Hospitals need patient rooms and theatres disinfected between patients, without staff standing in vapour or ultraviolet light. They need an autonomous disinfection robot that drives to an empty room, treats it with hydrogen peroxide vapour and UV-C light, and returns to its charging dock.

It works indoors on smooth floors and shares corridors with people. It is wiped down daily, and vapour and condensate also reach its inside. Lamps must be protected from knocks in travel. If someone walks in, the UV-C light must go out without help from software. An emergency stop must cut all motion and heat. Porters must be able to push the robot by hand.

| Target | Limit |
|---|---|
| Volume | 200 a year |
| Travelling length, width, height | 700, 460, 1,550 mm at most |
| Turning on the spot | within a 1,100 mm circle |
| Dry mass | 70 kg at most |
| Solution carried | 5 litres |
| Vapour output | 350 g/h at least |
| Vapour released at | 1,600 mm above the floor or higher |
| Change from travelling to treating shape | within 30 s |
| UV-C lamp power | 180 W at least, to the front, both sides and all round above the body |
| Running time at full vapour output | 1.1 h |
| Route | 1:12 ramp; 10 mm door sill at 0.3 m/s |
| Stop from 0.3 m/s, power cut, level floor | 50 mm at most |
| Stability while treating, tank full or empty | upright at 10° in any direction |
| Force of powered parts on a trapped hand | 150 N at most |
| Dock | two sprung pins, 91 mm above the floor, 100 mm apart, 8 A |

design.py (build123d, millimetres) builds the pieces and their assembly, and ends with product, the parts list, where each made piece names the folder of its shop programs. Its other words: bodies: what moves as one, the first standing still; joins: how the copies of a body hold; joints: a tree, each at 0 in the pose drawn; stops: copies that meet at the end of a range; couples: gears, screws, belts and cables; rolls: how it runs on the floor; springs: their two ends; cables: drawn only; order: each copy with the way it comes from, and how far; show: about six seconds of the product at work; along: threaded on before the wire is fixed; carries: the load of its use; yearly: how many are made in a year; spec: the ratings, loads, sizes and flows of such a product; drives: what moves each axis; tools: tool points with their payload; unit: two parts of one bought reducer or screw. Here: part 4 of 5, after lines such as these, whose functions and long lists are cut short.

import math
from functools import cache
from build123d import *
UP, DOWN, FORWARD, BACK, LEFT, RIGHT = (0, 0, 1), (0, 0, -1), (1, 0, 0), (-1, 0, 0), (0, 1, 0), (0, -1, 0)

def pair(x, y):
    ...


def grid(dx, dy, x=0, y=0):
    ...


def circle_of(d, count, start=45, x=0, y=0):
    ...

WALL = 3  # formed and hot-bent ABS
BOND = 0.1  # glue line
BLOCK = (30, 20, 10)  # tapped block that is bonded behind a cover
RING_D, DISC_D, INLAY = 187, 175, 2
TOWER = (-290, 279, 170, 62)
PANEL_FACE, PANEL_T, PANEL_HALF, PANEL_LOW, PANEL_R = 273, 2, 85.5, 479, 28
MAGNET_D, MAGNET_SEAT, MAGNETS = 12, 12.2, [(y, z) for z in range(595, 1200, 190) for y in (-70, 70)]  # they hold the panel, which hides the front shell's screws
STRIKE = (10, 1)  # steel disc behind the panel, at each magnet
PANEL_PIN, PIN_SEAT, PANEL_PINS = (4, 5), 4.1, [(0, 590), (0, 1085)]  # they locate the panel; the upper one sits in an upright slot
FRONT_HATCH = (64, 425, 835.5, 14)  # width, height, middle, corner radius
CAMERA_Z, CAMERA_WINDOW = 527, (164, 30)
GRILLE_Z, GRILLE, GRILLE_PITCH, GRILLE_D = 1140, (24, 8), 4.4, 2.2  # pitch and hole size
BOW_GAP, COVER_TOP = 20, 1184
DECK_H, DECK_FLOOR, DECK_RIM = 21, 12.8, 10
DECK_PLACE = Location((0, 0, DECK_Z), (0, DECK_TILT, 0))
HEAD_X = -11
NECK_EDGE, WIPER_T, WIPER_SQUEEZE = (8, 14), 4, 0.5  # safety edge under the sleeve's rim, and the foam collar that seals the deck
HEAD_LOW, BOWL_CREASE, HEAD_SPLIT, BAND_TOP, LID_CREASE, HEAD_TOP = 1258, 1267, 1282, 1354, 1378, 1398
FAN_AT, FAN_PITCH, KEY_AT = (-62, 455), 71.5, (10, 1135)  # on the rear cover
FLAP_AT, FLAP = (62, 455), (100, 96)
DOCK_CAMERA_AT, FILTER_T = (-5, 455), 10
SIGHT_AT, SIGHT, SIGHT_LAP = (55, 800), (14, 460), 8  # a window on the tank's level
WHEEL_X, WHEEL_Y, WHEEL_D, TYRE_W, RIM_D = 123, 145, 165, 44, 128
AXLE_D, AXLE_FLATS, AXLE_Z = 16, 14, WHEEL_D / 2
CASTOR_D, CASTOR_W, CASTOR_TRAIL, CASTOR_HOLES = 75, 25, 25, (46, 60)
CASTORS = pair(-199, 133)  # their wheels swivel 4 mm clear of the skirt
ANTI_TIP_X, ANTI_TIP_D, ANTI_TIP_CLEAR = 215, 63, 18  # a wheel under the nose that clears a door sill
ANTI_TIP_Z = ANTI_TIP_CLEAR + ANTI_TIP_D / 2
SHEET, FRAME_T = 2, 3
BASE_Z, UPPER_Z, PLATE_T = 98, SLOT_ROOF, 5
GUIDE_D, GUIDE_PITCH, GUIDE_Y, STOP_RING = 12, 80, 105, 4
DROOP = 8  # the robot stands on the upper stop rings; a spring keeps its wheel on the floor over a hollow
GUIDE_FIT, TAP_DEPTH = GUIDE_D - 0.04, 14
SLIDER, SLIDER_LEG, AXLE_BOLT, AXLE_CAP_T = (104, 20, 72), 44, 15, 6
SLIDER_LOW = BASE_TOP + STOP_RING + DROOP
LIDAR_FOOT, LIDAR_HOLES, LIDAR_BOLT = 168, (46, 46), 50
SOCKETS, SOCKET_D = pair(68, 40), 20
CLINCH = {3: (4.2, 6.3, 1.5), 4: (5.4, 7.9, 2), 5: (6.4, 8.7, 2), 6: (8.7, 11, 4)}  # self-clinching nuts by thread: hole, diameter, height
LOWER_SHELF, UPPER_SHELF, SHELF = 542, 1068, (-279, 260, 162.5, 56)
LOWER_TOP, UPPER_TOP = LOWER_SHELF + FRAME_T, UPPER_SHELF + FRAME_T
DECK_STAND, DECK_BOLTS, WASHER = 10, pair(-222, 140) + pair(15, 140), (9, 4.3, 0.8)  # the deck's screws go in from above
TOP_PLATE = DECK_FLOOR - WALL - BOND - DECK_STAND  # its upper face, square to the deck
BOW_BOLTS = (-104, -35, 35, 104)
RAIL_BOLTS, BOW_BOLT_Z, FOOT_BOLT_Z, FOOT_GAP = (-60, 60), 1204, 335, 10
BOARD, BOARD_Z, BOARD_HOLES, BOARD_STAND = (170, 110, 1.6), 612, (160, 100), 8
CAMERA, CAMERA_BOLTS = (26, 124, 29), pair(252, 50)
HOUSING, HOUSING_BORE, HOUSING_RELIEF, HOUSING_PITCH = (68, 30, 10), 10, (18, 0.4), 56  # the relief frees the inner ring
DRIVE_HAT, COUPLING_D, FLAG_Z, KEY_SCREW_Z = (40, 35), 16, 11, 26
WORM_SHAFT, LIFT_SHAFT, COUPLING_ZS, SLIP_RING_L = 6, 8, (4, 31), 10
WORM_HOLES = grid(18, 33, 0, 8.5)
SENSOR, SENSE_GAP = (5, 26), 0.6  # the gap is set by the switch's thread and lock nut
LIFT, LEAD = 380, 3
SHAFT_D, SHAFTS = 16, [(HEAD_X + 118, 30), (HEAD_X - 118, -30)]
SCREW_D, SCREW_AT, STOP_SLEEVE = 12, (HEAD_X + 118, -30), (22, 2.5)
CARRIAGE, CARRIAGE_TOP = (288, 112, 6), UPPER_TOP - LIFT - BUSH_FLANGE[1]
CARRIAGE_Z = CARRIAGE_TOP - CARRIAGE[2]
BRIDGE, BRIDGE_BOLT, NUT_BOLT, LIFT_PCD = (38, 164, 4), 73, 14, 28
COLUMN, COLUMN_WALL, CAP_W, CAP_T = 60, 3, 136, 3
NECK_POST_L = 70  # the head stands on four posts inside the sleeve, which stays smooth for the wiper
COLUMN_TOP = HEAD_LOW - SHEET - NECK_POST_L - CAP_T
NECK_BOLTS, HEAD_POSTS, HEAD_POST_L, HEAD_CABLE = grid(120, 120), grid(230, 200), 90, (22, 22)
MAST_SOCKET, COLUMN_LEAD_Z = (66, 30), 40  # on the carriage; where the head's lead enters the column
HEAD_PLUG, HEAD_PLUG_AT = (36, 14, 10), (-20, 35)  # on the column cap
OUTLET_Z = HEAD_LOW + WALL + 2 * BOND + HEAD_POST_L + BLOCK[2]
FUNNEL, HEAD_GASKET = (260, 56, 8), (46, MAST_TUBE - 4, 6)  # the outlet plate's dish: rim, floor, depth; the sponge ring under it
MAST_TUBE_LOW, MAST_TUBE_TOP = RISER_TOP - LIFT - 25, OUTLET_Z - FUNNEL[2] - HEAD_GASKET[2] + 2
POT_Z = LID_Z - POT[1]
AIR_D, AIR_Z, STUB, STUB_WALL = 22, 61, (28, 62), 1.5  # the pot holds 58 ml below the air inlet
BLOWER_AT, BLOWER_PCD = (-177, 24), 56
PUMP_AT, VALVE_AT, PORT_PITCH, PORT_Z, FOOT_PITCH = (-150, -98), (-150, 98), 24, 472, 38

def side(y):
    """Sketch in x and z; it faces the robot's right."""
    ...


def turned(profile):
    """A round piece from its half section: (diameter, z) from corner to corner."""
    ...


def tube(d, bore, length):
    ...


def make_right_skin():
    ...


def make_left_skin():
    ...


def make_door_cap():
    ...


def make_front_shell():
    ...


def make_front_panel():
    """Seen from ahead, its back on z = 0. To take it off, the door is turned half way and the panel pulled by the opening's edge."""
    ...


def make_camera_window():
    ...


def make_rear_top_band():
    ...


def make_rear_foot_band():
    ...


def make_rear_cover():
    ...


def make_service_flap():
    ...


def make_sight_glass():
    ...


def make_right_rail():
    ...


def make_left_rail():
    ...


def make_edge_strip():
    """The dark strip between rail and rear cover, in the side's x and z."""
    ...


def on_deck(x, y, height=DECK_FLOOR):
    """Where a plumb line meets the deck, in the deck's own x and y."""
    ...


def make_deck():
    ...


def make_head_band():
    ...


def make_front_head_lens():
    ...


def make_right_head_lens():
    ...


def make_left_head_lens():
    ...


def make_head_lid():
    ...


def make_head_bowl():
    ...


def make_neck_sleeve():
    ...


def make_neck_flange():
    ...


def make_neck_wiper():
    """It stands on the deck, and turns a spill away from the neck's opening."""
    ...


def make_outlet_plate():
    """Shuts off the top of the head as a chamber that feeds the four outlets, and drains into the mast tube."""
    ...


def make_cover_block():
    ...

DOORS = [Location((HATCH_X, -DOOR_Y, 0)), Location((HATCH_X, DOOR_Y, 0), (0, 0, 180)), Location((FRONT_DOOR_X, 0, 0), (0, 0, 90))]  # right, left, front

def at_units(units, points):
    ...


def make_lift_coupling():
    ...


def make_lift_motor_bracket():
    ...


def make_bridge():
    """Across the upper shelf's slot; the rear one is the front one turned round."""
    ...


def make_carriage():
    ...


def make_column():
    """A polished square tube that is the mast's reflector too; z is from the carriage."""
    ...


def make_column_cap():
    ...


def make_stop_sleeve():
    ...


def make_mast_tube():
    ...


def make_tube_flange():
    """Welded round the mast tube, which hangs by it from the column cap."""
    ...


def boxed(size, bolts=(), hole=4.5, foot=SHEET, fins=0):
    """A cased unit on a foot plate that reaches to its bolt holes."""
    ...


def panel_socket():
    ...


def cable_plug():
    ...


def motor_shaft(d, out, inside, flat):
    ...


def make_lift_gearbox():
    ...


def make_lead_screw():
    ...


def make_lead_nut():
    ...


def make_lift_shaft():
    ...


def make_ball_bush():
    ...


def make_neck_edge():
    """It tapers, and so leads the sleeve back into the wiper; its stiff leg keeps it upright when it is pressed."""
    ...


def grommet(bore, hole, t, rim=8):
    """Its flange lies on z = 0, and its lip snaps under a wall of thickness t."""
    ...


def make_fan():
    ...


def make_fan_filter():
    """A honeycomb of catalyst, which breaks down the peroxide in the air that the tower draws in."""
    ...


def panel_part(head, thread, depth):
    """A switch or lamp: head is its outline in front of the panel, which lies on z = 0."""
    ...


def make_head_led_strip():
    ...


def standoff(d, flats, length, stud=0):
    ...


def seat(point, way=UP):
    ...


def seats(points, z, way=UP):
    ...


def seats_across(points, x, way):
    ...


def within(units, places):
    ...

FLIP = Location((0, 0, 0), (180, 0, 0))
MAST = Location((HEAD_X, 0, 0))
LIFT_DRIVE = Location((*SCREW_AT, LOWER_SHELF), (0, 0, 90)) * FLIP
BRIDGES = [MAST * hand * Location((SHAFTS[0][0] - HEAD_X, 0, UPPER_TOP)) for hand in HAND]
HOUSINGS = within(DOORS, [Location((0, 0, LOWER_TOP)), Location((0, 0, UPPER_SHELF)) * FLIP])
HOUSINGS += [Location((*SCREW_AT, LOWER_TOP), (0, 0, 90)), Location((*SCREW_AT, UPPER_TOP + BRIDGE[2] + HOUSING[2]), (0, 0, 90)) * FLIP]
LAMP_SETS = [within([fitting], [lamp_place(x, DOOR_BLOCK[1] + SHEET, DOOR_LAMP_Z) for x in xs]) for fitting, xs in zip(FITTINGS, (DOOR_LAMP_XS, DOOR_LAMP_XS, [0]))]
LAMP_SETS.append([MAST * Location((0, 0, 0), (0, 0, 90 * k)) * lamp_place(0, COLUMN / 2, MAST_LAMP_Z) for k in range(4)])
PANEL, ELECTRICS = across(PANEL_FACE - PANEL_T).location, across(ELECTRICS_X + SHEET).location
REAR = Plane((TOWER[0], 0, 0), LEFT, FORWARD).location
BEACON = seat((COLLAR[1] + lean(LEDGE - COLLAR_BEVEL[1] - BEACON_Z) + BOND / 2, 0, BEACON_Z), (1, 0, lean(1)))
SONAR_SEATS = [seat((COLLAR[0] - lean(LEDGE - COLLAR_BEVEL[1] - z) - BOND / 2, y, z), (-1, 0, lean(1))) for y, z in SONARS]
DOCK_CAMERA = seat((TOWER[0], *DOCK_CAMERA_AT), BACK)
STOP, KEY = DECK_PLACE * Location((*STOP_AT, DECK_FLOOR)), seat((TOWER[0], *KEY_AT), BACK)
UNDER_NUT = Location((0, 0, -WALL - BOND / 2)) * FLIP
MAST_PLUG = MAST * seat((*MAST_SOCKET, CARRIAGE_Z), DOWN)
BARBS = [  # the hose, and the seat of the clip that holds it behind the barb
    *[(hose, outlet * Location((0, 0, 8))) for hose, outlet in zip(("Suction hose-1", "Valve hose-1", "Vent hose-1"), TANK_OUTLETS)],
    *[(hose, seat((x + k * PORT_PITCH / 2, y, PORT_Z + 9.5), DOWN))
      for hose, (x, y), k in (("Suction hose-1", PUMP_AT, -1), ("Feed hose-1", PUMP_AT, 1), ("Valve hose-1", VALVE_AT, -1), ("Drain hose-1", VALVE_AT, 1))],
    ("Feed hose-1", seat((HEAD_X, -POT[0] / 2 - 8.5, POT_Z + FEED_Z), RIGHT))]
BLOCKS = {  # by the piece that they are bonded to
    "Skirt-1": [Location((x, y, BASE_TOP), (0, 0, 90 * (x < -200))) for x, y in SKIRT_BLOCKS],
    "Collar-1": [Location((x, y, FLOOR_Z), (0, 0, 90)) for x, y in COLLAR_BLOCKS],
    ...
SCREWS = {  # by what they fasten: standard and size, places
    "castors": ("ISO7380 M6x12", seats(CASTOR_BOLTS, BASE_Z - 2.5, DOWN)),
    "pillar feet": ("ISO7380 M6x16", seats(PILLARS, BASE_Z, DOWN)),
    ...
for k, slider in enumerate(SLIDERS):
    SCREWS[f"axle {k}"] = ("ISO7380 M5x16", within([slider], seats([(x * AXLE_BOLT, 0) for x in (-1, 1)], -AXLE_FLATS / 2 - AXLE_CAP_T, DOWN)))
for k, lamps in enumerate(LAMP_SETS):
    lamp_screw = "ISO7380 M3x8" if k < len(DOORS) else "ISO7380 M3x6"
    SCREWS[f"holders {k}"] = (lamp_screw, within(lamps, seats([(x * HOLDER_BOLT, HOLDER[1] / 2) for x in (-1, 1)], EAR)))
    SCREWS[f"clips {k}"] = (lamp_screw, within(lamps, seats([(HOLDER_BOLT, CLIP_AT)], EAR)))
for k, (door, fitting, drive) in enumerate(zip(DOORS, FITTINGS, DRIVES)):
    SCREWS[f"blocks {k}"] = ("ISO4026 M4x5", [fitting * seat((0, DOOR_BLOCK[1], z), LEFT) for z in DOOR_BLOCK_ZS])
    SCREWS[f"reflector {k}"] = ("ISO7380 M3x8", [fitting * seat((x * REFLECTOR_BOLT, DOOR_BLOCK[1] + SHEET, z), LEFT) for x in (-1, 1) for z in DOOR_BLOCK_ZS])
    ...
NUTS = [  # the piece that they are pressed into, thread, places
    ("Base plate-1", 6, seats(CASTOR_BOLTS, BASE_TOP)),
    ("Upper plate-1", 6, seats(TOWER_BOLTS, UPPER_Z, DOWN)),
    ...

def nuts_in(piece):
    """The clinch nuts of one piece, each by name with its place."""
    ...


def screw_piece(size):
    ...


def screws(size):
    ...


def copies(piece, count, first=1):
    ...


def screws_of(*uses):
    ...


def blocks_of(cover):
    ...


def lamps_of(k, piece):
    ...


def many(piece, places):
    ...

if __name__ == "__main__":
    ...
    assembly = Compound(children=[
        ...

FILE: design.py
        *many(make_lift_shaft(), seats(SHAFTS, LOWER_TOP)),  # Lift shaft
        *many(make_stop_sleeve(), seats(SHAFTS, LOWER_TOP)),  # Stop sleeve
        *many(make_bridge(), BRIDGES),  # Bridge
        Location((*SCREW_AT, LOWER_TOP + HOUSING[2])) * make_lead_screw(),  # Lead screw-1
        Location((*SCREW_AT, CARRIAGE_Z)) * make_lead_nut(),  # Lead nut-1
        LIFT_DRIVE * make_lift_motor_bracket(),  # Lift motor bracket-1
        LIFT_DRIVE * Location((0, 0, DRIVE_HAT[1])) * make_lift_gearbox(),  # Lift motor-1
        LIFT_DRIVE * Location((0, 0, DRIVE_HAT[1])) * motor_shaft(LIFT_SHAFT, 18, 11.9, 7),  # Lift motor shaft-1
        LIFT_DRIVE * make_lift_coupling(),  # Lift coupling-1
        Location((HEAD_X, 0, CARRIAGE_Z)) * make_carriage(),  # Carriage-1
        MAST_PLUG * panel_socket(),  # Mast socket-1
        MAST_PLUG * cable_plug(),  # Mast plug-1
        *many(grommet(4, 6, CAP_T, 2), within([MAST], [seat((*HEAD_CABLE, COLUMN_TOP + CAP_T)), seat((COLUMN / 2, HEAD_CABLE[1], CARRIAGE_TOP + COLUMN_LEAD_Z), FORWARD)])),  # Cap grommet
        MAST * Location((*HEAD_PLUG_AT, COLUMN_TOP + CAP_T)) * boxed(HEAD_PLUG),  # Head plug-1
        *many(make_ball_bush(), seats(SHAFTS, CARRIAGE_TOP)),  # Ball bush
        Location((HEAD_X, 0, CARRIAGE_TOP)) * make_column(),  # Column-1
        Location((HEAD_X, 0, COLUMN_TOP)) * make_column_cap(),  # Column cap-1
        Location((HEAD_X, 0, MAST_TUBE_LOW)) * make_mast_tube(),  # Mast tube-1
        Location((HEAD_X, 0, COLUMN_TOP + CAP_T)) * make_tube_flange(),  # Tube flange-1
        MAST * make_neck_sleeve(),  # Neck sleeve-1
        MAST * make_neck_edge(),  # Neck edge-1
        Location((HEAD_X, 0, HEAD_LOW - SHEET)) * make_neck_flange(),  # Neck flange-1
        *many(standoff(4, 7, NECK_POST_L), within([MAST], seats(NECK_BOLTS, COLUMN_TOP + CAP_T))),  # Neck post
        MAST * make_head_bowl(),  # Head bowl-1
        *many(standoff(4, 7, HEAD_POST_L, 8), within([MAST], seats(HEAD_POSTS, OUTLET_Z - BOND - BLOCK[2], DOWN))),  # Head post
        Location((HEAD_X, 0, OUTLET_Z)) * make_outlet_plate(),  # Outlet plate-1
        Location((HEAD_X, 0, OUTLET_Z - FUNNEL[2] - HEAD_GASKET[2])) * tube(*HEAD_GASKET),  # Head gasket-1
        MAST * make_head_lid(),  # Head lid-1
        MAST * make_head_band(),  # Head band-1
        MAST * make_front_head_lens(),  # Front head lens-1
        MAST * make_right_head_lens(),  # Right head lens-1
        MAST * make_left_head_lens(),  # Left head lens-1
        MAST * make_head_led_strip(),  # Head LED strip-1
        *many(make_cover_block(), sum(BLOCKS.values(), [])),  # Cover block
        Location() * make_right_skin(),  # Right skin-1
        Location() * make_left_skin(),  # Left skin-1
        *many(make_door_cap(), within(DOORS[:2], [Location((0, BOND / 2, 0))])),  # Door cap
        *many(make_edge_strip(), [side(y).location for _, y in pair(0, TOWER[2] + 0.5)]),  # Edge strip
        *many(standoff(4, 7, DECK_STAND, 6), within([DECK_PLACE], seats(DECK_BOLTS, TOP_PLATE))),  # Deck standoff
        DECK_PLACE * make_deck(),  # Deck-1
        *many(tube(*WASHER), within([DECK_PLACE], seats(DECK_BOLTS, DECK_FLOOR))),  # Deck washer
        DECK_PLACE * Location((*on_deck(HEAD_X, 0, DECK_FLOOR + WIPER_T / 2), DECK_FLOOR)) * make_neck_wiper(),  # Neck wiper-1
        STOP * panel_part([(29.5, 0), (29.5, 11), (22, 11), (22, 20), (40, 20), (40, 30), (34, 36), (20, 39), (0, 39)], 22, 47),  # Stop button-1
        STOP * UNDER_NUT * tube(29, 22, 6),  # Stop button nut-1
        Location() * make_front_shell(),  # Front shell-1
        *many(turned([(0, 0), (MAGNET_D, 0), (MAGNET_D, WALL), (0, WALL)]), seats_across(MAGNETS, PANEL_FACE - PANEL_T - STRIKE[1], BACK)),  # Magnet
        PANEL * make_front_panel(),  # Front panel-1
        *many(turned([(0, 0), (STRIKE[0], 0), STRIKE, (0, STRIKE[1])]), seats_across(MAGNETS, PANEL_FACE - PANEL_T, BACK)),  # Strike disc
        *many(turned([(0, 0), (PANEL_PIN[0], 0), (PANEL_PIN[0], PANEL_PIN[1] - 1), (PANEL_PIN[0] - 1, PANEL_PIN[1]), (0, PANEL_PIN[1])]), seats_across(PANEL_PINS, PANEL_FACE - PANEL_T, BACK)),  # Panel pin
        PANEL * Location((0, CAMERA_Z)) * make_camera_window(),  # Camera window-1
        PANEL * Location((37, GRILLE_Z)) * FLIP * turned([(30, 0), (36, 0), (36, 3), (20, 7), (20, 12), (0, 12), (0, 4), (16, 4)]),  # Speaker-1
        PANEL * Location((-37, GRILLE_Z)) * FLIP * turned([(16, 0), (30, 0), (30, 16), (0, 16), (0, 2), (16, 2)]),  # Peroxide sensor-1
        Location() * make_rear_top_band(),  # Rear top band-1
        Location() * make_rear_foot_band(),  # Rear foot band-1
        Location() * make_rear_cover(),  # Rear cover-1
        REAR * Location((*SIGHT_AT, WALL), (0, 0, 90)) * make_sight_glass(),  # Sight glass-1
        DOCK_CAMERA * panel_part([(20, 0), (20, 2), (12, 4), (0, 4)], 16, 24),  # Dock camera-1
        REAR * Location((*FAN_AT, WALL)) * make_fan_filter(),  # Fan filter-1
        REAR * Location((*FAN_AT, WALL + FILTER_T)) * make_fan(),  # Fan-1
        KEY * panel_part([(30, 0), (30, 7), (26, 9), (19, 9), (19, 12), (0, 12)], 22, 45),  # Key switch-1
        KEY * UNDER_NUT * tube(29, 22, 6),  # Key switch nut-1
        REAR * Location((*FLAP_AT, -INLAY)) * make_service_flap(),  # Service flap-1
        *many(standoff(5, 8, BOW_GAP, 8), seats_across([(y, BOW_BOLT_Z) for y in BOW_BOLTS], TOWER[0], BACK)),  # Bow standoff
        *many(standoff(5, 8, FOOT_GAP, 6), seats_across([(y, FOOT_BOLT_Z) for y in RAIL_BOLTS], TOWER[0] + WALL + FOOT_GAP, BACK)),  # Foot standoff
        Location() * make_right_rail(),  # Right rail-1
        Location() * make_left_rail(),  # Left rail-1
        *screws("ISO7380 M3x6"),  # Button screw M3x6
        *screws("ISO7380 M3x8"),  # Button screw M3x8
        *screws("ISO7380 M3x10"),  # Button screw M3x10
        *screws("ISO7380 M4x6"),  # Button screw M4x6
        *screws("ISO7380 M4x8"),  # Button screw M4x8
        *screws("ISO7380 M4x10"),  # Button screw M4x10
        *screws("ISO7380 M4x12"),  # Button screw M4x12
        *screws("ISO7380 M4x20"),  # Button screw M4x20
        *screws("ISO7380 M4x35"),  # Button screw M4x35
        *screws("ISO7380 M5x8"),  # Button screw M5x8
        *screws("ISO7380 M5x12"),  # Button screw M5x12
        *screws("ISO7380 M5x16"),  # Button screw M5x16
        *screws("ISO7380 M6x12"),  # Button screw M6x12
        *screws("ISO7380 M6x16"),  # Button screw M6x16
        *screws("ISO10642 M3x8"),  # Countersunk screw M3x8
        *screws("ISO4026 M4x5"),  # Set screw M4x5
        *screws("ISO4762 M4x6"),  # Cap screw M4x6
        *screws("ISO4762 M4x8"),  # Cap screw M4x8
    ])


# ---- Pieces
def thread(d, start, end, at=((0, 0),), male=False, pitch=None):
    return [{"male": male, "d": d, "pitch": pitch or {3: 0.5, 4: 0.7, 5: 0.8, 6: 1}[d], "from": [x, y, start], "to": [x, y, end]} for x, y in at]


WHITE, GREY, BLUE, POWDER = "#f4f4f2 plastic", "#555657 plastic", "#1e86d0 plastic", "#4a4b4c paint"
STEEL, LIGHT_SHEET, LIGHT_BAR, STAINLESS = "steel DC01", "aluminium 5052-H32", "aluminium 6061-T6", "stainless steel 316"
MADE = [
    (("Collar", "Right fairing", "Left fairing", "Rear bumper", "Right skin", "Left skin", "Side door", "Door cap", "Front shell", "Rear top band", "Rear foot band",
      "Head lid", "Head bowl", "Outlet plate", "Drip tray"), "ABS", WHITE),
    (("Skirt", "Nose top", "Rear cover", "Service flap", "Edge strip", "Deck", "Head band"), "ABS", GREY),
    (("Nose lens", "Tail lens", "Door lens", "Front head lens", "Right head lens", "Left head lens"), "acrylic", BLUE),
    (("Side ring",), "acrylic", "#0c1c38 plastic"),
    (("Side disc",), "acrylic", WHITE),
    (("Camera window",), "acrylic", "#303232 plastic"),
    (("Sight glass",), "acrylic", "clear"),
    (("Front panel", "Front door"), LIGHT_SHEET, "#bcbdbe paint"),
    (("Right rail", "Left rail"), LIGHT_SHEET, "#a4a8ae paint"),
    (("Base plate",), "mild steel S235", POWDER),  # steel below and aluminium above keep the weight low
    (("Battery hatch", "Upper plate", "Slot wall", "Tower floor", "Lower shelf", "Upper shelf", "Top plate", "Electrics panel"), LIGHT_SHEET, POWDER),
    (("Column cap",), LIGHT_SHEET, "aluminium"),
    (("Pillar", "Hatch post", "Slider", "Axle cap", "Cover block", "Bearing housing", "Door block", "Carriage", "Column", "Side reflector", "Front reflector", "Evaporator pot", "Air stub"), LIGHT_BAR, "aluminium"),
    (("Tank bar", "Rear post", "Front post", "Stop sleeve"), LIGHT_BAR, POWDER),
    (("Neck sleeve", "Neck flange"), STEEL, POWDER),
    (("Battery strap", "Lidar bracket", "Door motor bracket", "Lift motor bracket"), STEEL, "zinc steel"),
    (("Bridge",), "mild steel S235", "zinc steel"),
    (("Guide rod", "Spindle", "Door coupling", "Lift coupling"), "stainless steel 303", "stainless steel"),
    (("Evaporator lid", "Riser", "Mast tube", "Tube flange", "Filler pipe", "Tank strap"), STAINLESS, "stainless steel"),
    (("Charging contact",), "brass C260", "nickel"),
    (("Spring",), "stainless steel 304", "stainless steel"),
    (("Stop ring",), "rubber EPDM", "black rubber"),
    (("Neck wiper",), "foam", "#555657 rubber"),  # closed-cell EPDM
    (("Gland",), "PTFE", "white plastic"),
    (("Tank",), "HDPE", "#e6e6dc plastic"),
    (("Control board",), "FR4", "green plastic"),
]
HUB_MOTOR = "brushless hub servo motor 6.5 inch, 24 V 200 W, 4 N m, 1024-line encoder, spring-applied brake 4 N m, 24 V 8 W"
CASTOR = "swivel castor, top plate 60 x 74, 75 x 25 rubber, 60 kg"
ANTI_TIP = "fixed castor, top plate 60 x 74, 63 x 25 rubber, 50 kg"
DOOR_MOTOR = "self-locking worm gear motor with flying leads, 24 V 4 W, 10 rpm, 1 N m"
LIFT_MOTOR = "planetary gear motor 36 mm, 24 V, 300 rpm, 0.6 N m, encoder"
LEAD_SCREW = "lead screw Tr12 x 3 with bronze flange nut, ends machined to 8 mm, one with a flat"
LIDAR = "2D lidar 12 V 3 W, 270 degrees, 25 m"
SILICONE = "silicone hose 6.5 x 4"
STOP_BUTTON, KEY_SWITCH, WARNING_LAMP = "emergency stop button 22 mm, 40 mm head, twist release, 2 NC", "key switch 22 mm, three positions (off, on, push), 24 V 3 A", "signal lamp 16 mm, LED, 24 V, red dome"
BOUGHT = [
    ("Hub motor stator", HUB_MOTOR, "steel", "steel", 1250),
    ("Wheel brake", HUB_MOTOR, "steel", "steel", 400),
    ("Hub motor rotor", HUB_MOTOR, "aluminium", "black paint", 1050),
    ("Tyre", HUB_MOTOR, "rubber", "black rubber", 380),
    ("Hub cap", HUB_MOTOR, "aluminium", "aluminium", 60),
    ("Castor plate", CASTOR, "zinc steel", "zinc steel", 110),
    ("Castor fork", CASTOR, "zinc steel", "zinc steel", 160),
    ("Castor wheel", CASTOR, "rubber", "black rubber", 92),
    ("Anti-tip fork", ANTI_TIP, "zinc steel", "zinc steel", 170),
    ("Anti-tip wheel", ANTI_TIP, "rubber", "black rubber", 68),
    ("Cliff sensor", "infrared floor sensor 24 V, 30 to 150 mm, contact opens with no floor", "abs", "black plastic", 10),
    ("Sonar", "ultrasonic sensor M16, 24 V, 20 to 1000 mm, NPN", "pbt", "black plastic", 10, thread(16, 0, -16, male=True, pitch=1)),
    ("Dock camera", "wide-angle camera M16, USB 5 V 1 W", "aluminium", "black paint", 12, thread(16, 0, -16, male=True, pitch=1)),
    ("Tail edge", "safety edge 10 x 9 x 290, self-adhesive, closes when pressed", "rubber EPDM", "black rubber", 22),
    ("Neck edge", "safety edge 8 x 14, tapered, with a steel-cored self-adhesive leg 2 x 12, sold by the metre, closes at 20 N", "rubber EPDM", "black rubber", 80),
    ("Presence radar", "24 GHz presence radar 24 V 1 W, 120 degrees, 8 m, contact opens on a person or a fault", "abs", "black plastic", 25),
    ("Slider bush", "wrapped bush 12 x 14 x 15, PTFE lined", "bronze", "bronze", 4.5),
    ("Cable grommet", "cable grommet 12 in 16", "rubber EPDM", "black rubber", 1.5),
    ("Mast lead grommet", "cable grommet 7 in 11", "rubber EPDM", "black rubber", 0.8),
    ("Cap grommet", "cable grommet 3 in 6, for 3 mm sheet", "rubber EPDM", "black rubber", 0.2),
    ("Trunk grommet", "cable grommet 33 in 38", "rubber EPDM", "black rubber", 4),
    ("Battery", "LiFePO4 battery pack 25.6 V 28 Ah with protection board, thermistor and shrouded socket", "abs", "#24486e plastic", 6000),
    ("Battery plug", "keyed, shrouded two-pole battery plug 50 A", "pc", "red plastic", 35),
    ("Battery buffer", "self-adhesive EPDM sponge block 30 x 30 x 52", "foam", "black rubber", 9),
    ("Wheel driver", "dual brushless servo driver 24 V, 2 x 15 A, 30 A peak, two brake outputs, CAN", "aluminium", "black paint", 420),
    ("Contactor", "DC contactor 50 A, 24 V coil, with suppressor", "pa6", "black plastic", 180),
    ("Main fuse", "bolt-down fuse 40 A in a covered holder", "pa6", "red plastic", 50),
    ("Breaker block", "distribution block with minus bar and self-resetting breakers of 30, 10, 7.5 and 5 A", "pa6", "black plastic", 80),
    ("Charge diode", "ideal diode module 40 V 15 A, potted", "aluminium", "aluminium", 45),
    ("Battery pad", "self-adhesive EPDM foam pad 50 x 140 x 3", "foam", "black rubber", 3),
    ("Converter", "DC-DC converter 24 V to 12 V, 5 A, potted, with enable input", "aluminium", "aluminium", 110),
    ("Lidar body", LIDAR, "aluminium", "black paint", 130, thread(3, 0, 6, grid(*LIDAR_HOLES))),
    ("Lidar window", LIDAR, "pc", "#10244a plastic", 40),
    ("Contact sleeve", "flanged brass compression limiter 7 x 4.2 x 15, flange 10 x 1", "brass", "brass", 3.7),
    ("Tower socket", "keyed circular panel socket M20, 3 poles, 30 A", "pa6", "black plastic", 20, thread(SOCKET_D, 0, -14, male=True, pitch=1)),
    ("Tower plug", "keyed circular cable plug, 3 poles, 30 A", "pa6", "blue plastic", 25),
    *[(name, "keyed circular panel socket M20, 20 poles, 3 A", "pa6", "black plastic", 20, thread(SOCKET_D, 0, -14, male=True, pitch=1)) for name in ("Signal socket", "Mast socket")],
    *[(name, "keyed circular cable plug, 20 poles, 3 A", "pa6", "blue plastic", 25) for name in ("Signal plug", "Mast plug")],
    ("Head plug", "keyed in-line plug and socket, 4 poles, in a self-adhesive holder", "pa6", "black plastic", 6),
    ("Warning lamp", WARNING_LAMP, "pc", "#8c1016 plastic", 9, thread(16, 0, -16, male=True, pitch=1)),
    *[(name, "panel nut M16 x 1", "pa6", "black plastic", 1, thread(16, 0, 5, pitch=1)) for name in ("Warning lamp nut", "Sensor nut")],
    ("Computer", "fanless computer 12 V 25 W with inertial unit, Wi-Fi and audio amplifier", "aluminium", "black paint", 650),
    ("Board standoff", "hexagon standoff M3 x 8, male-female", "brass", "brass", 1.6, thread(3, 0, -5, male=True) + thread(3, BOARD_STAND, 2)),
    ("Ballast", "electronic ballast 24 V DC for 2 x 24 W UV-C lamps, with enable input", "aluminium", "aluminium", 120),
    ("Heater relay", "solid state relay 60 V DC 40 A", "pbt", "black plastic", 90),
    ("Lamp relay", "power relay 30 V DC 20 A, 24 V coil, flange mounting", "pbt", "black plastic", 45),
    ("Depth camera", "depth camera, USB 5 V 3 W", "aluminium", "#58595a paint", 110, thread(3, LOWER_SHELF - CAMERA_Z, LOWER_SHELF - CAMERA_Z - 8, CAMERA_BOLTS)),
    ("Tank outlet", "spin-weld hose barb 4 mm", "HDPE", "white plastic", 1),
    ("Level sensor", "capacitive level sensor 24 V, 15 mm range, with self-adhesive foot", "abs", "black plastic", 20),
    ("Leak sensor", "optical leak sensor 24 V, NPN, self-adhesive", "abs", "black plastic", 4),
    ("Drain stopper", "hose stopper 4 mm", "pp", "white plastic", 0.7),
    ("Filler grommet", "pipe grommet 22 in 26", "rubber EPDM", "black rubber", 3),
    ("Filler cap", "vented push-on cap 22", "rubber EPDM", "black rubber", 9),
    ("Pump", "peristaltic pump 24 V 5 W, 1 to 7 ml/min", "pp", "blue plastic", 120, thread(3, 0, -7, [(k * FOOT_PITCH / 2, 0) for k in (-1, 1)])),
    ("Drain valve", "solenoid valve 24 V 4 W, normally shut, 4 mm barbs", "pp", "black plastic", 70, thread(3, 0, -7, [(k * FOOT_PITCH / 2, 0) for k in (-1, 1)])),
    *[(name, SILICONE, "silicone", "#e8e0c8 rubber", 7) for name in ("Suction hose", "Valve hose", "Feed hose", "Drain hose")],
    ("Vent hose", SILICONE, "silicone", "#e8e0c8 rubber", 19),
    ("Blower", "brushless radial blower 24 V 30 W, 15 m3/h", "pa6", "black plastic", 130, thread(3, LOWER_SHELF - POT_Z - AIR_Z, LOWER_SHELF - POT_Z - AIR_Z - 8, circle_of(BLOWER_PCD, 3, 90))),
    ("Air hose", "silicone hose 28 x 22", "silicone", "blue rubber", 11),
    ("Air heater", "in-line PTC air heater 24 V 120 W, self-limiting at 90 C, with thermal fuse, 22 mm ports", "PPS-GF40", "black plastic", 65),
    ("Riser lagging", "EPDM foam pipe insulation 38 x 6", "foam", "black rubber", 30),
    ("Gland clip", "ear clip 43 to 46", "stainless steel 304", "stainless steel", 6),
    ("Feed seal", "flat sealing ring 5 x 9 x 1.2", "rubber FKM", "black rubber", 0.1),
    ("Hose clip", "spring band hose clip 28", "stainless steel 301", "stainless steel", 4),
    ("Tube clip", "ear clip 6.1 to 7", "stainless steel 304", "stainless steel", 0.33),
    ("Heat break", "ceramic spacer sleeve 9 x 4.3 x 13", "ceramic", "white plastic", 2),
    ("Heater", "cartridge heater 10 x 60, 24 V 200 W", "stainless steel 304", "stainless steel", 25),
    ("Thermostat", "stud thermostat M4, 140 C, 25 A, opens when hot", "ceramic", "white plastic", 6, thread(4, 0, -5, male=True)),
    ("Thermal cut-out", "stud thermal cut-out M4, 180 C, 25 A, manual reset", "ceramic", "white plastic", 7, thread(4, 0, -5, male=True)),
    ("Ready thermostat", "stud thermostat M4, 120 C, 2 A, closes when hot", "ceramic", "white plastic", 6, thread(4, 0, -5, male=True)),
    ("Pot sensor", "stud temperature sensor M4, PT1000, 250 C", "ceramic", "white plastic", 5, thread(4, 0, -5, male=True)),
    ("Feed nozzle", "hose fitting M5 x 15, 4 mm barb", STAINLESS, "stainless steel", 5, thread(5, 0, -15, male=True)),
    ("LED bar", "LED light bar 24 V 2 W, 240 mm, self-adhesive", "aluminium", "white plastic", 18),
    ("Head LED strip", "flexible LED strip 24 V 3 W, self-adhesive", "pet", "white plastic", 8),
    ("Lamp holder", "lamp holder 2G11, surface mounting", "pbt", "white plastic", 14),
    ("UV lamp", "UV-C lamp PL-L 24 W, 2G11, 253.7 nm", "glass", "#cfc8ff plastic", 78),
    ("Lamp clip", "lamp support clip 2G11", "stainless steel 304", "stainless steel", 5),
    ("Door motor", DOOR_MOTOR, "zinc alloy", "zinc alloy", 147, thread(3, 0, 5, WORM_HOLES)),
    ("Door motor shaft", DOOR_MOTOR, "steel", "steel", 8.6),
    ("Tolerance ring", "tolerance ring 6 x 8 x 10, slips at 1.5 N m", "stainless steel 301", "stainless steel", 0.6),
    ("Stop pin", "hardened dowel pin 4 m6 x 30, stainless steel C1, ISO 8734", "stainless steel 420", "ground steel", 2.9),
    ("Wave spring", "multi-turn wave spring 11 x 8.2, free height 6, 5 N/mm", "stainless steel 301", "stainless steel", 0.3),
    ("Position switch", "inductive proximity switch M5 x 0.5, 1 mm range on all metals, 24 V, NPN", "stainless steel 304", "stainless steel", 5, thread(SENSOR[0], 0, SENSOR[1], male=True, pitch=0.5)),
    ("Lift shaft", "hardened stainless linear shaft 16 h6 x 526, both ends tapped M6", "stainless steel 420", "ground steel", 810, thread(6, 0, TAP_DEPTH) + thread(6, UPPER_TOP - LOWER_TOP, UPPER_TOP - LOWER_TOP - TAP_DEPTH)),
    ("Ball bush", "stainless linear ball bush 16 x 28 x 103, flanged, extra long, sealed, 45 N m", "stainless steel 420", "ground steel", 270),
    ("Lead screw", LEAD_SCREW, "stainless steel 304", "stainless steel", 370),
    ("Lead nut", LEAD_SCREW, "bronze", "bronze", 85, thread(4, 0, -6, circle_of(2 * NUT_BOLT, 2, 0))),
    ("Lift motor", LIFT_MOTOR, "steel", "zinc steel", 380, thread(3, 0, 6, circle_of(LIFT_PCD, 4))),
    ("Lift motor shaft", LIFT_MOTOR, "steel", "steel", 11),
    ("Head post", "hexagon standoff M4 x 90, male-female", "aluminium", "aluminium", 10, thread(4, 0, -8, male=True) + thread(4, HEAD_POST_L, HEAD_POST_L - 12)),
    ("Neck post", "hexagon standoff M4 x 70, female-female", "stainless steel 304", "stainless steel", 18, thread(4, 0, 12) + thread(4, NECK_POST_L, NECK_POST_L - 12)),
    ("Deck standoff", "hexagon standoff M4 x 10, male-female", "stainless steel 304", "stainless steel", 3, thread(4, 0, -6, male=True) + thread(4, DECK_STAND, 2)),
    ("Head gasket", "self-adhesive silicone sponge ring 46 x 28 x 6", "foam", "white rubber", 2),
    ("Strike disc", "self-adhesive magnet strike disc 10 x 1", "stainless steel 430", "stainless steel", 0.6),
    ("Panel pin", "weld pin 4 x 5, ISO 13918", "aluminium", "aluminium", 0.2),
    ("Stop button", STOP_BUTTON, "pa6", "red plastic", 56, thread(22, 0, -16, male=True, pitch=1.5)),
    ("Key switch", KEY_SWITCH, "zinc alloy", "chrome", 56, thread(22, 0, -16, male=True, pitch=1.5)),
    *[(name, "panel nut M22 x 1.5", "pa6", "grey plastic", 3, thread(22, 0, 6, pitch=1.5)) for name in ("Stop button nut", "Key switch nut")],
    ("Speaker", "small loudspeaker 36 mm, 8 ohm, 2 W", "steel", "black paint", 14),
    ("Peroxide sensor", "hydrogen peroxide and humidity sensor module, 5 V", "abs", "black plastic", 12),
    ("Fan", "axial fan 80 x 80 x 25, 24 V 2.4 W, with M4 inserts", "pbt", "black plastic", 74, thread(4, 0, 10, grid(FAN_PITCH, FAN_PITCH))),
    ("Fan filter", "honeycomb catalyst filter 80 x 80 x 10, manganese dioxide", "ceramic", "black plastic", 40),
    ("Bow standoff", "hexagon standoff M5 x 20, male-female", "stainless steel 304", "stainless steel", 8, thread(5, 0, -8, male=True) + thread(5, BOW_GAP, BOW_GAP - 12)),
    ("Foot standoff", "hexagon standoff M5 x 10, male-female", "stainless steel 304", "stainless steel", 4, thread(5, 0, -6, male=True) + thread(5, FOOT_GAP, 2)),
]
PIECES = {
    **{name: {"folder": name.lower().replace(" ", "_"), "material": material, "finish": finish} for names, material, finish in MADE for name in names},
    **{name: dict(zip(("bought", "material", "finish", "grams", "threads"), data)) for name, *data in BOUGHT},
    # all screws get medium thread locker; peroxide can reach screws and bearings, so they are stainless
    **{screw_piece(size): {"bought": size, "material": "stainless steel 304"} for size, _ in SCREWS.values()},
    **{f"Bearing {ring} ring": {"bought": "BEARING 608", "material": "stainless steel 420"} for ring in ("outer", "inner")},
    "Dowel": {"bought": "ISO2338 8x16"}, "Deck washer": {"bought": "NYLON M4"},
    **{f"Clinch nut M{d}": {"bought": f"CLINCH M{d}"} for d in CLINCH}, "Magnet": {"bought": "MAGNET 12x3", "material": "neodymium magnet"},
    "Pot seal": {"bought": "ORING 50x2", "material": "rubber FKM"}, "Gland seal": {"bought": "ORING 32x2.5", "material": "rubber FKM"}, "Switch nut": {"bought": "ISO4035 M5x0.5"},
}

# ---- What moves as one
SIDES, CASTOR_NAMES, DOOR_NAMES = ("right", "left"), ("right castor", "left castor"), ("right door", "left door", "front door")
HEAD_LENSES = [f"{place} head lens-1" for place in ("Front", "Right", "Left")]
DOOR_LEAVES = [["Side door-1", "Door lens-1", "LED bar-1", "Side reflector-1"], ["Side door-2", "Door lens-2", "LED bar-2", "Side reflector-2"], ["Front door-1", "Front reflector-1"]]


def stops_of(k):
    """The pins that a door's cross pin meets, shut and open."""
    return copies("Stop pin", 2, 2 * k + 4)


def lamp_gear(k):
    return [name for piece in ("Lamp holder", "UV lamp", "Lamp clip") for name in lamps_of(k, piece)] + screws_of(f"holders {k}", f"clips {k}")


BODIES = {
    "frame": ["Base plate-1"],
    **{f"{hand} slider": [f"Slider-{k + 1}", f"Axle cap-{k + 1}", f"Hub motor stator-{k + 1}", f"Wheel brake-{k + 1}", *copies("Slider bush", 4, 4 * k + 1), *screws_of(f"axle {k}")] for k, hand in enumerate(SIDES)},
    **{f"{hand} wheel": [f"{piece}-{k + 1}" for piece in ("Hub motor rotor", "Tyre", "Hub cap")] for k, hand in enumerate(SIDES)},
    **{f"{name} {part}": [f"Castor {part}-{k + 1}"] for k, name in enumerate(CASTOR_NAMES) for part in ("fork", "wheel")},
    "anti-tip wheel": ["Anti-tip wheel-1"],
    **{name: [*DOOR_LEAVES[k], *nuts_in(DOOR_LEAVES[k][-1]), f"Spindle-{k + 1}", f"Stop pin-{k + 1}", f"Door coupling-{k + 1}", f"Tolerance ring-{k + 1}", f"Wave spring-{k + 1}", f"Door motor shaft-{k + 1}", *copies("Door block", 2, 2 * k + 1), *copies("Bearing inner ring", 2, 2 * k + 1), *lamp_gear(k),
              *screws_of(f"blocks {k}", f"reflector {k}", f"flag {k}")] for k, name in enumerate(DOOR_NAMES)},
    "lift screw": ["Lead screw-1", "Lift coupling-1", "Lift motor shaft-1", "Wave spring-4", *copies("Bearing inner ring", 2, 7), *screws_of("lift coupling")],
    "mast": [*(f"{piece}-1" for piece in ("Carriage", "Lead nut", "Mast socket", "Mast plug", "Column", "Column cap", "Head plug", "Mast tube", "Tube flange", "Neck sleeve", "Neck edge", "Neck flange",
                                          "Head bowl", "Outlet plate", "Head gasket", "Head lid", "Head band", "Head LED strip")), *HEAD_LENSES, *copies("Cap grommet", 2), *blocks_of("Outlet plate-1"),
             *nuts_in("Column cap-1"), *copies("Ball bush", 2), *copies("Neck post", 4), *copies("Head post", 4), *lamp_gear(3),
             *screws_of("ball bushes", "lead nut", "mast tube", "bowl", "neck flange", "neck")],
}


def joined(how, *groups):
    """Each group is a copy and those that are joined to it."""
    return [[first, other, how] for first, *others in groups for other in others]


POSTS = copies("Rear post", 2) + copies("Front post", 2)
JOINS = [
    # TIG fillets; the tank outlets are spin-welded, and the panel's pins stud-welded
    *joined("weld", *[[plate, *POSTS] for plate in ("Tower floor-1", "Lower shelf-1", "Upper shelf-1", "Top plate-1")], ["Electrics panel-1", "Lower shelf-1", "Upper shelf-1"], ["Tank bar-1", *POSTS[:2]],
            ["Lower shelf-1", *copies("Stop sleeve", 2)], ["Upper plate-1", "Slot wall-1"], ["Column-1", "Carriage-1", "Column cap-1"], ["Neck sleeve-1", "Neck flange-1"], ["Right rail-1", "Left rail-1"],
            ["Evaporator pot-1", "Air stub-1"], ["Evaporator lid-1", "Riser-1"], ["Mast tube-1", "Tube flange-1"], ["Tank-1", *copies("Tank outlet", 3)], ["Front panel-1", *copies("Panel pin", 2)]),
    # methacrylate adhesive on plastics, blocks and magnets; adhesive tape on strips, lights, sensors, pad and tray
    *joined("glue", *[[cover, *blocks_of(cover)] for cover in BLOCKS], ["Skirt-1", "Nose lens-1", "Nose top-1", "Right fairing-1", "Left fairing-1", "Rear bumper-1"], ["Nose lens-1", "LED bar-3"],
            ["Right fairing-1", "Side ring-1", "Side disc-1"], ["Left fairing-1", "Side ring-2", "Side disc-2"], ["Rear bumper-1", *copies("Tail lens", 2), "Tail edge-1"],
            ["Right skin-1", "Door cap-1", "Edge strip-1"], ["Left skin-1", "Door cap-2", "Edge strip-2"], ["Deck-1", "Neck wiper-1"], ["Lower shelf-1", "Level sensor-1"], ["Upper shelf-1", "Level sensor-2"], ["Drip tray-1", "Tower floor-1", "Leak sensor-1"],
            ["Battery strap-1", "Battery pad-1"], ["Battery hatch-1", *copies("Battery buffer", 2)], ["Rear cover-1", "Sight glass-1"], ["Neck sleeve-1", "Neck edge-1"], ["Column cap-1", "Head plug-1"], ["Outlet plate-1", "Head gasket-1"],
            *[[leaf[0], *leaf[1:-1], *copies("Door block", 2, 2 * k + 1)] for k, leaf in enumerate(DOOR_LEAVES)],
            ["Front shell-1", *copies("Magnet", 8)], ["Front panel-1", "Camera window-1", "Speaker-1", "Peroxide sensor-1", *copies("Strike disc", 8)], ["Head lid-1", "Outlet plate-1", "Head band-1"], ["Head band-1", *HEAD_LENSES], [HEAD_LENSES[0], "Head LED strip-1"]),
    *joined("press", *[[f"Slider-{k + 1}", *copies("Slider bush", 4, 4 * k + 1)] for k in range(2)], *[[f"Guide rod-{k}", f"Stop ring-{k}", f"Stop ring-{k + 4}"] for k in range(1, 5)],
            *[[host, *nuts_in(host)] for host in dict.fromkeys(host for host, _, _ in NUTS)], ["Upper plate-1", *copies("Dowel", 4)],
            ["Base plate-1", *copies("Cable grommet", 3)], ["Column cap-1", "Cap grommet-1"], ["Column-1", "Cap grommet-2"], ["Electrics panel-1", "Mast lead grommet-1"],
            ["Battery-1", "Battery plug-1"], ["Mast socket-1", "Mast plug-1"], *[[f"Tolerance ring-{k}", f"Door coupling-{k}", f"Door motor shaft-{k}"] for k in (1, 2, 3)],
            ["Lower shelf-1", *copies("Trunk grommet", 2)], ["Upper shelf-1", *copies("Trunk grommet", 2, 3)],
            ["Tower socket-1", "Tower plug-1"], ["Signal socket-1", "Signal plug-1"], *[[f"Bearing housing-{k}", f"Bearing outer ring-{k}"] for k in range(1, 9)],
            *[[shaft, f"Bearing inner ring-{2 * k + 1}"] for k, shaft in enumerate(copies("Spindle", 3) + ["Lead screw-1"])], *[[f"Lamp holder-{k}", f"UV lamp-{k}"] for k in range(1, 10)],
            *[[f"Spindle-{k + 1}", f"Stop pin-{k + 1}"] for k in range(3)], *[[f"Bearing housing-{2 * k + 2}", *stops_of(k)] for k in range(3)],
            ["Riser-1", "Gland-1", "Riser lagging-1"], ["Filler grommet-1", "Tank-1", "Filler pipe-1"], ["Filler grommet-2", "Deck-1"], ["Filler pipe-1", "Filler cap-1"],
            ["Suction hose-1", "Tank outlet-1", "Pump-1"], ["Valve hose-1", "Tank outlet-2", "Drain valve-1"], ["Feed hose-1", "Pump-1", "Feed nozzle-1"], ["Drain hose-1", "Drain valve-1", "Drain stopper-1"],
            ["Vent hose-1", "Tank outlet-3"], ["Air hose-1", "Air heater-1", "Air stub-1"], ["Air heater-1", "Blower-1"]),
    *joined("magnet", *zip(copies("Strike disc", 8), copies("Magnet", 8))),
    *joined("clamp", ["Air hose-1", *copies("Hose clip", 2)], ["Gland-1", "Gland clip-1"], *[[hose, f"Tube clip-{k}"] for k, (hose, _) in enumerate(BARBS, 1)]),
]


def joint(name, kind, on, moves, at, axis, **more):
    return {"name": name, "type": kind, "on": on, "moves": moves, "at": at, "axis": axis, **more}

JOINTS = [
    *[joint(f"{hand} suspension", "slide", "frame", f"{hand} slider", (WHEEL_X, y, SLIDER_LOW + SLIDER[2] / 2), UP, range=[-DROOP, 0]) for hand, (_, y) in zip(SIDES, pair(0, GUIDE_Y))],
    *[joint(f"{hand} wheel", "hinge", f"{hand} slider", f"{hand} wheel", (x, y, AXLE_Z), LEFT) for hand, (x, y) in zip(SIDES, pair(WHEEL_X, WHEEL_Y))],
    *[joint(f"{name} swivel", "hinge", "frame", f"{name} fork", (x, y, BASE_Z - 10), UP) for name, (x, y) in zip(CASTOR_NAMES, CASTORS)],
    *[joint(f"{name} roll", "hinge", f"{name} fork", f"{name} wheel", (x - CASTOR_TRAIL, y, CASTOR_D / 2), LEFT) for name, (x, y) in zip(CASTOR_NAMES, CASTORS)],
    joint("anti-tip roll", "hinge", "frame", "anti-tip wheel", (ANTI_TIP_X, 0, ANTI_TIP_Z), LEFT),
    *[joint(name, "hinge", "frame", name, (x, y, FRONT_HATCH[2]), UP, range=[0, 180]) for name, (x, y) in zip(DOOR_NAMES, at_units(DOORS, [(0, 0)]))],
    joint("lift", "slide", "frame", "mast", (HEAD_X, 0, CARRIAGE_Z), UP, range=[0, LIFT]),
    joint("lift screw", "hinge", "frame", "lift screw", (*SCREW_AT, LOWER_TOP), UP),
]


# ---- Order of assembly
def put(names, way=None, travel=40, **more):
    step = {"put": names if isinstance(names, list) else [names], **more}
    return {**step, "from": way, "travel": travel} if way else step


def times(way, length):
    return tuple(length * v for v in way)


def axis_of(place, way=UP):
    return tuple(round(v, 4) for v in (Location((0, 0, 0), place.orientation) * Location(way)).position)


def drive_in(*uses, clear=0, aside=LEFT):
    """One step for each way that the screws of these uses come from. Screws in a well come in from the nearer side, clear above it."""
    steps = {}
    for use in uses:
        size, places = SCREWS[use]
        for name, place in zip(screws_of(use), places):
            moves = [times(axis_of(place), clear or float(size.split("x")[1]) + 1)]
            if clear:
                moves.append(times(aside, math.copysign(200, place.position.dot(Vector(aside)))))
            steps.setdefault(tuple(moves), []).append(name)
    return [put(names, path=moves) for moves, names in steps.items()]


def group(name, *steps):
    return {"group": name, "steps": list(steps)}


def with_nuts(piece, *placing):
    """The piece gets its clinch nuts at the press, and is then put in."""
    sides = {}
    for name, place in nuts_in(piece).items():
        sides.setdefault(axis_of(place), []).append(name)
    return [group(f"{piece} with nuts", put(piece), *[put(names, way, 5) for way, names in sides.items()]), put(f"@{piece} with nuts", *placing)]


def bearing_steps(k):
    return [put(f"Bearing housing-{k}"), put([f"Bearing outer ring-{k}", f"Bearing inner ring-{k}"], axis_of(HOUSINGS[k - 1]), 12)]


def lamp_steps(k):
    outs = [axis_of(place) for place in LAMP_SETS[k]]
    return [*[put(name, out, 30) for name, out in zip(lamps_of(k, "Lamp holder"), outs)], *drive_in(f"holders {k}"),
            *[put(name, path=[(0, 0, 9), times(out, 70)]) for name, out in zip(lamps_of(k, "UV lamp"), outs)],
            *[put(name, out, 30) for name, out in zip(lamps_of(k, "Lamp clip"), outs)], *drive_in(f"clips {k}")]


def wheel_steps(k):
    rods = [k + 1, k + 3]
    return [group(f"wheel unit {k}", put(f"Slider-{k + 1}"), put(copies("Slider bush", 2, 4 * k + 1), DOWN, 20), put(copies("Slider bush", 2, 4 * k + 3), UP, 20),
                  put([f"{piece}-{k + 1}" for piece in ("Hub motor stator", "Wheel brake", "Hub motor rotor", "Tyre", "Hub cap")], (RIGHT, LEFT)[k], 40), put(f"Axle cap-{k + 1}", DOWN, 20), *drive_in(f"axle {k}")),
            *[group(f"guide {n}", put(f"Guide rod-{n}"), put(f"Stop ring-{n + 4}", DOWN, 100)) for n in rods],
            group(f"suspension {k}", put(f"@wheel unit {k}"), put([f"@guide {n}" for n in rods], UP, 100), put([f"Stop ring-{n}" for n in rods], DOWN, 10)),
            put(f"@suspension {k}", UP, 120)]


def door_steps(k):
    out, back, n = axis_of(DOORS[k], RIGHT), axis_of(DOORS[k], LEFT), k + 1
    leaf, *lights, mirror_ = DOOR_LEAVES[k]
    return [group(f"lower bearing {k}", *bearing_steps(2 * k + 1)), group(f"upper bearing {k}", *bearing_steps(2 * k + 2), put(stops_of(k), DOWN, 15)),
            group(f"spindle {k}", put(f"Spindle-{n}"), put(f"Stop pin-{n}", axis_of(DOORS[k], FORWARD), 15)),
            group(f"door {k}", put(leaf), *[put(name, back, 20) for name in lights], put(copies("Door block", 2, 2 * k + 1), back, 20), put(f"@spindle {k}", UP, 520), *drive_in(f"blocks {k}"),
                  *with_nuts(mirror_, back, 20), *drive_in(f"reflector {k}"), *lamp_steps(k), put(f"@lower bearing {k}", DOWN, 15), put(f"Wave spring-{n}", UP, 35), put(f"@upper bearing {k}", UP, 35)),
            group(f"door drive {k}", put(f"Door motor bracket-{n}"), put([f"Door motor-{n}", f"Door motor shaft-{n}"], UP, 20), *drive_in(f"door motor {k}"),
                  group(f"coupling {k}", put(f"Door coupling-{n}"), put(f"Tolerance ring-{n}", UP, 12), *drive_in(f"flag {k}")), put(f"@coupling {k}", DOWN, 35)),
            put(f"@door {k}", out, 80), *drive_in(f"door foot {k}"), put(f"@door drive {k}", path=[(0, 0, 20), times(out, 110)]), *drive_in(f"door drive {k}"),
            *[put(f"{piece}-{2 * k + 1 + end}", axis_of(DOORS[k], way), 22) for end, way in enumerate((FORWARD, BACK)) for piece in ("Position switch", "Switch nut")]]


def skin_steps(k):
    skin, out, inward = f"{SIDES[k].title()} skin-1", (RIGHT, LEFT)[k], (LEFT, RIGHT)[k]
    return [group(f"skin {k}", put(skin), put([f"Door cap-{k + 1}", *blocks_of(skin)], inward, 20)), put(f"@skin {k}", out, 80)]


DECK_UP, DECK_DOWN = axis_of(DECK_PLACE), axis_of(DECK_PLACE, DOWN)
ORDER = [
    put("Base plate-1"), put(list(nuts_in("Base plate-1")) + copies("Cable grommet", 3) + copies("Pillar", 4) + blocks_of("Base plate-1"), UP), *drive_in("pillar feet", "battery stops"),
    *wheel_steps(0), *wheel_steps(1), *drive_in("guide feet"),
    *[put([f"Castor {part}-{k}" for part in ("plate", "fork", "wheel")], DOWN) for k in (1, 2)], put(["Anti-tip fork-1", "Anti-tip wheel-1"], DOWN), *drive_in("castors", clear=110),
    put(copies("Cliff sensor", 4), DOWN), *drive_in("cliff sensors"),
    group("strap", put("Battery strap-1"), put("Battery pad-1", DOWN, 110)), put("@strap", UP, 170), *drive_in("battery strap"),
    put(["Wheel driver-1", "Contactor-1", "Main fuse-1", "Breaker block-1", "Charge diode-1", "Converter-1"], UP, 170), *drive_in("base units"),
    group("lidar", put("Lidar bracket-1"), put(["Lidar body-1", "Lidar window-1"], UP), *drive_in("lidar")), put("@lidar", UP, 170), *drive_in("lidar bracket"),
    put(copies("Spring", 4), UP, 115),
    group("skirt", put("Skirt-1"), put("Nose lens-1", FORWARD, 60), put("LED bar-3", BACK, 20), put("Nose top-1", UP), put("Rear bumper-1", BACK, 70),
          *[step for k, out in enumerate((RIGHT, LEFT)) for step in (put(f"{SIDES[k].title()} fairing-1", out, 20), put(f"Side ring-{k + 1}", out, 10), put(f"Side disc-{k + 1}", out, 10))],
          put(copies("Tail lens", 2) + ["Tail edge-1"], BACK, 30), put(blocks_of("Skirt-1"), DOWN, 60)),
    put("@skirt", UP, 220), *drive_in("skirt"),
    put(copies("Contact sleeve", 4), path=[(20, 0, 0), (0, 0, -100)]), put(copies("Charging contact", 2), BACK, 30), put(screws_of("contacts"), path=[(25, 0, 0), (0, 0, -100)]),
    group("upper plate", put("Upper plate-1"), put(["Slot wall-1", *nuts_in("Upper plate-1")], DOWN), put(copies("Dowel", 4) + ["Tower socket-1", "Signal socket-1"], UP, 20)),
    group("collar", put("Collar-1"), put("Warning lamp-1", axis_of(BEACON), 45), put("Warning lamp nut-1", axis_of(BEACON, DOWN), 40),
          put(copies("Sonar", 2), axis_of(SONAR_SEATS[0]), 35), put(copies("Sensor nut", 2), axis_of(SONAR_SEATS[0], DOWN), 30), put(blocks_of("Collar-1"), DOWN, 150), put("@upper plate", DOWN, 160), *drive_in("collar")),
    put("@collar", UP, 170), *drive_in("upper plate"),
    group("tower",
          *with_nuts("Tower floor-1"), put(POSTS, UP), *with_nuts("Lower shelf-1", UP, 740), *with_nuts("Electrics panel-1", UP, 740), put(copies("Stop sleeve", 2), UP, 740), put("Tank bar-1", BACK, 100),
          *with_nuts("Upper shelf-1", UP, 220), *with_nuts("Top plate-1", UP, 100), put(copies("Trunk grommet", 4), UP, 10), put("Mast lead grommet-1", FORWARD, 10),
          put(copies("Deck standoff", 4), DECK_UP, 10), put(copies("Presence radar", 2, 2), BACK, 70), put(["Presence radar-1", "Presence radar-4"], FORWARD, 70), *drive_in("radars", clear=50, aside=FORWARD),
          put("Computer-1", FORWARD, 180), *drive_in("computer"),
          put(copies("Lift shaft", 2), UP, 720), *drive_in("shaft feet"),
          group("lid", put("Evaporator lid-1"), put("Riser-1", UP)),
          group("evaporator", put("Evaporator pot-1"), put("Air stub-1", BACK), put("Air hose-1", BACK), put("Hose clip-1", BACK), put("Hose clip-2", BACK),
                put(copies("Heater", 2), FORWARD, 65), *drive_in("heaters"), put(["Ready thermostat-1", "Pot sensor-1", "Thermostat-1", "Thermal cut-out-1"], DOWN, 10),
                put("Feed seal-1", RIGHT, 5), put("Feed nozzle-1", RIGHT, 18),
                put("Pot seal-1", UP), put("@lid", UP), *drive_in("pot"), put(copies("Heat break", 4), UP)),
          put("@evaporator", DOWN, 870), *drive_in("evaporator"), put("Air heater-1", path=[(-20, 0, 0), (0, 0, -45), (-200, 0, 0)]),
          put("Riser lagging-1", UP, 720), group("gland", put("Gland-1"), put("Gland seal-1", in_place="opened"), put("Gland clip-1", DOWN, 15)), put("@gland", UP, 170),
          group("tray", put("Drip tray-1"), put("Leak sensor-1", UP, 80)), put("@tray", path=[(0, 0, 77), (-350, 0, 0)]),  # between the floor's rear flange and the studs under the pot
          put(["Blower-1", "Pump-1", "Drain valve-1"], path=[(-20, 0, 0), (0, 0, -45), (-200, 0, 0)]), *drive_in("hung units"),
          group("screw foot", *bearing_steps(7)), group("screw", put(["Lead screw-1", "Lead nut-1"]), put("@screw foot", DOWN, 35)), put("@screw", UP, 740),
          group("lift drive", put("Lift motor bracket-1"), put(["Lift motor-1", "Lift motor shaft-1"], DOWN, 25), *drive_in("lift motor"), put("Lift coupling-1", UP, 35)),
          put("@lift drive", path=[(0, 0, -20), (0, -200, 0)]), *drive_in("lift drive", "lift coupling"),
          group("mast tube", put("Mast tube-1"), put("Tube flange-1", UP, 180)),
          group("mast", put("Carriage-1"), put("Column-1", UP), *with_nuts("Column cap-1", UP), put(copies("Ball bush", 2), UP, 105), *drive_in("ball bushes"), put("Mast socket-1", DOWN, 20),
                put(["Cap grommet-1", "Head plug-1"], UP, 20), put("Cap grommet-2", FORWARD, 10), put("@mast tube", UP, 490), *drive_in("mast tube"), *lamp_steps(3)),
          put("@mast", UP, 700), *drive_in("lead nut"), put("Mast plug-1", path=[(0, 0, -12), (0, 200, 0)]), put("Wave spring-4", UP, 200),
          group("screw top", *bearing_steps(8), put("Bridge-1", DOWN), *drive_in("top housing")), put(["@screw top", "Bridge-2"], UP, 200), *drive_in("bridges", "shaft tops"),
          put(copies("Position switch", 2, 7), FORWARD, 25), put(copies("Switch nut", 2, 7), FORWARD, 25),
          put(copies("Board standoff", 4) + copies("Ballast", 5) + ["Heater relay-1", "Lamp relay-1"], FORWARD, 130), *drive_in("ballasts", "relays"),
          put("Control board-1", path=[(30, 0, 0), (0, 0, 25), (100, 0, 0)]), *drive_in("board"),
          *door_steps(0), *door_steps(1), *door_steps(2), put("Depth camera-1", FORWARD), *drive_in("camera", clear=45), put(copies("Level sensor", 2), BACK, 120),
          group("tank", put("Tank-1"), put("Tank outlet-1", RIGHT, 10), put(copies("Tank outlet", 2, 2), LEFT, 10), put("Filler grommet-1", UP, 10)),
          put("@tank", BACK, 100), put("Tank strap-1", BACK, 100), *drive_in("tank"), put("Filler pipe-1", UP, 230),
          *[put(f"Tube clip-{k}", axis_of(place), 12) for k, (_, place) in enumerate(BARBS, 1)],  # each comes with its hose and is pinched shut
          *[put(name, in_place="threaded") for name in ("Suction hose-1", "Valve hose-1", "Feed hose-1", "Drain hose-1", "Vent hose-1")], put("Drain stopper-1", path=[(0, 0, -13), (0, -15, 0), (0, 0, 85), (-200, 0, 0)])),
    put("@tower", UP, 330), *drive_in("tower", clear=150), *[put(name, path=[(0, 0, 135), times(out, 200)]) for name, out in (("Tower plug-1", RIGHT), ("Signal plug-1", LEFT))],
    put(copies("Foot standoff", 2), BACK, 25),
    *skin_steps(0), *skin_steps(1), *drive_in("skins"),
    group("front shell", put("Front shell-1"), put(copies("Magnet", 8), FORWARD, 10)), put("@front shell", FORWARD, 100), *drive_in("front shell"),  # in service its sides spring 2 mm past the deck's rim
    group("deck", put("Deck-1"), put(["Neck wiper-1", "Stop button-1"], DECK_UP, 50), put("Stop button nut-1", DECK_DOWN, 50)),
    put("@deck", UP, 200), put(copies("Deck washer", 4), DECK_UP, 10), *drive_in("deck"),
    put("Filler grommet-2", UP, 30), put("Filler cap-1", UP, 20),
    group("neck", put("Neck sleeve-1"), put("Neck flange-1", UP), put("Head bowl-1", UP), put(copies("Neck post", 4), DOWN, 100), *drive_in("neck flange")),
    group("outlet", put("Outlet plate-1"), put([*blocks_of("Outlet plate-1"), "Head gasket-1"], DOWN), put(copies("Head post", 4), DOWN)),
    group("band", put("Head band-1"), *[put(name, way, 20) for name, way in zip(HEAD_LENSES, (FORWARD, (0.6, -0.8, 0), (0.6, 0.8, 0)))], put("Head LED strip-1", BACK, 60)),
    group("head", put("Head lid-1"), put("@outlet", DOWN, 100), put("@band", DOWN, 100), put("@neck", DOWN), *drive_in("bowl")),
    put("@head", UP, 220), put(screws_of("neck"), path=[(0, 0, -45), (-120, 0, 0), (0, -40, 0), (-300, 0, 0)]),
    put("Neck edge-1", in_place="wound"),  # the strip is led round the sleeve's rim with the head raised
    group("panel", put("Front panel-1"), put(copies("Panel pin", 2), BACK, 20), put(["Camera window-1", "Speaker-1", "Peroxide sensor-1", *copies("Strike disc", 8)], BACK, 20)), put("@panel", FORWARD),
    put(["Rear top band-1", "Rear foot band-1"], BACK, 90), put(copies("Bow standoff", 4), BACK, 10),
    group("rear cover", put("Rear cover-1"), put(["Fan filter-1", "Sight glass-1", *blocks_of("Rear cover-1")], FORWARD, 60), put("Fan-1", FORWARD, 60), *drive_in("fan"),
          put(["Key switch-1", "Dock camera-1"], BACK, 50), put(["Key switch nut-1", "Sensor nut-3"], FORWARD, 60), put("Service flap-1", BACK), *drive_in("flap")),
    put("@rear cover", BACK, 70), *drive_in("rear cover"),
    group("rail", put("Right rail-1"), put("Left rail-1", LEFT)), put("@rail", BACK, 150), *drive_in("rail"), put("Edge strip-1", RIGHT), put("Edge strip-2", LEFT),
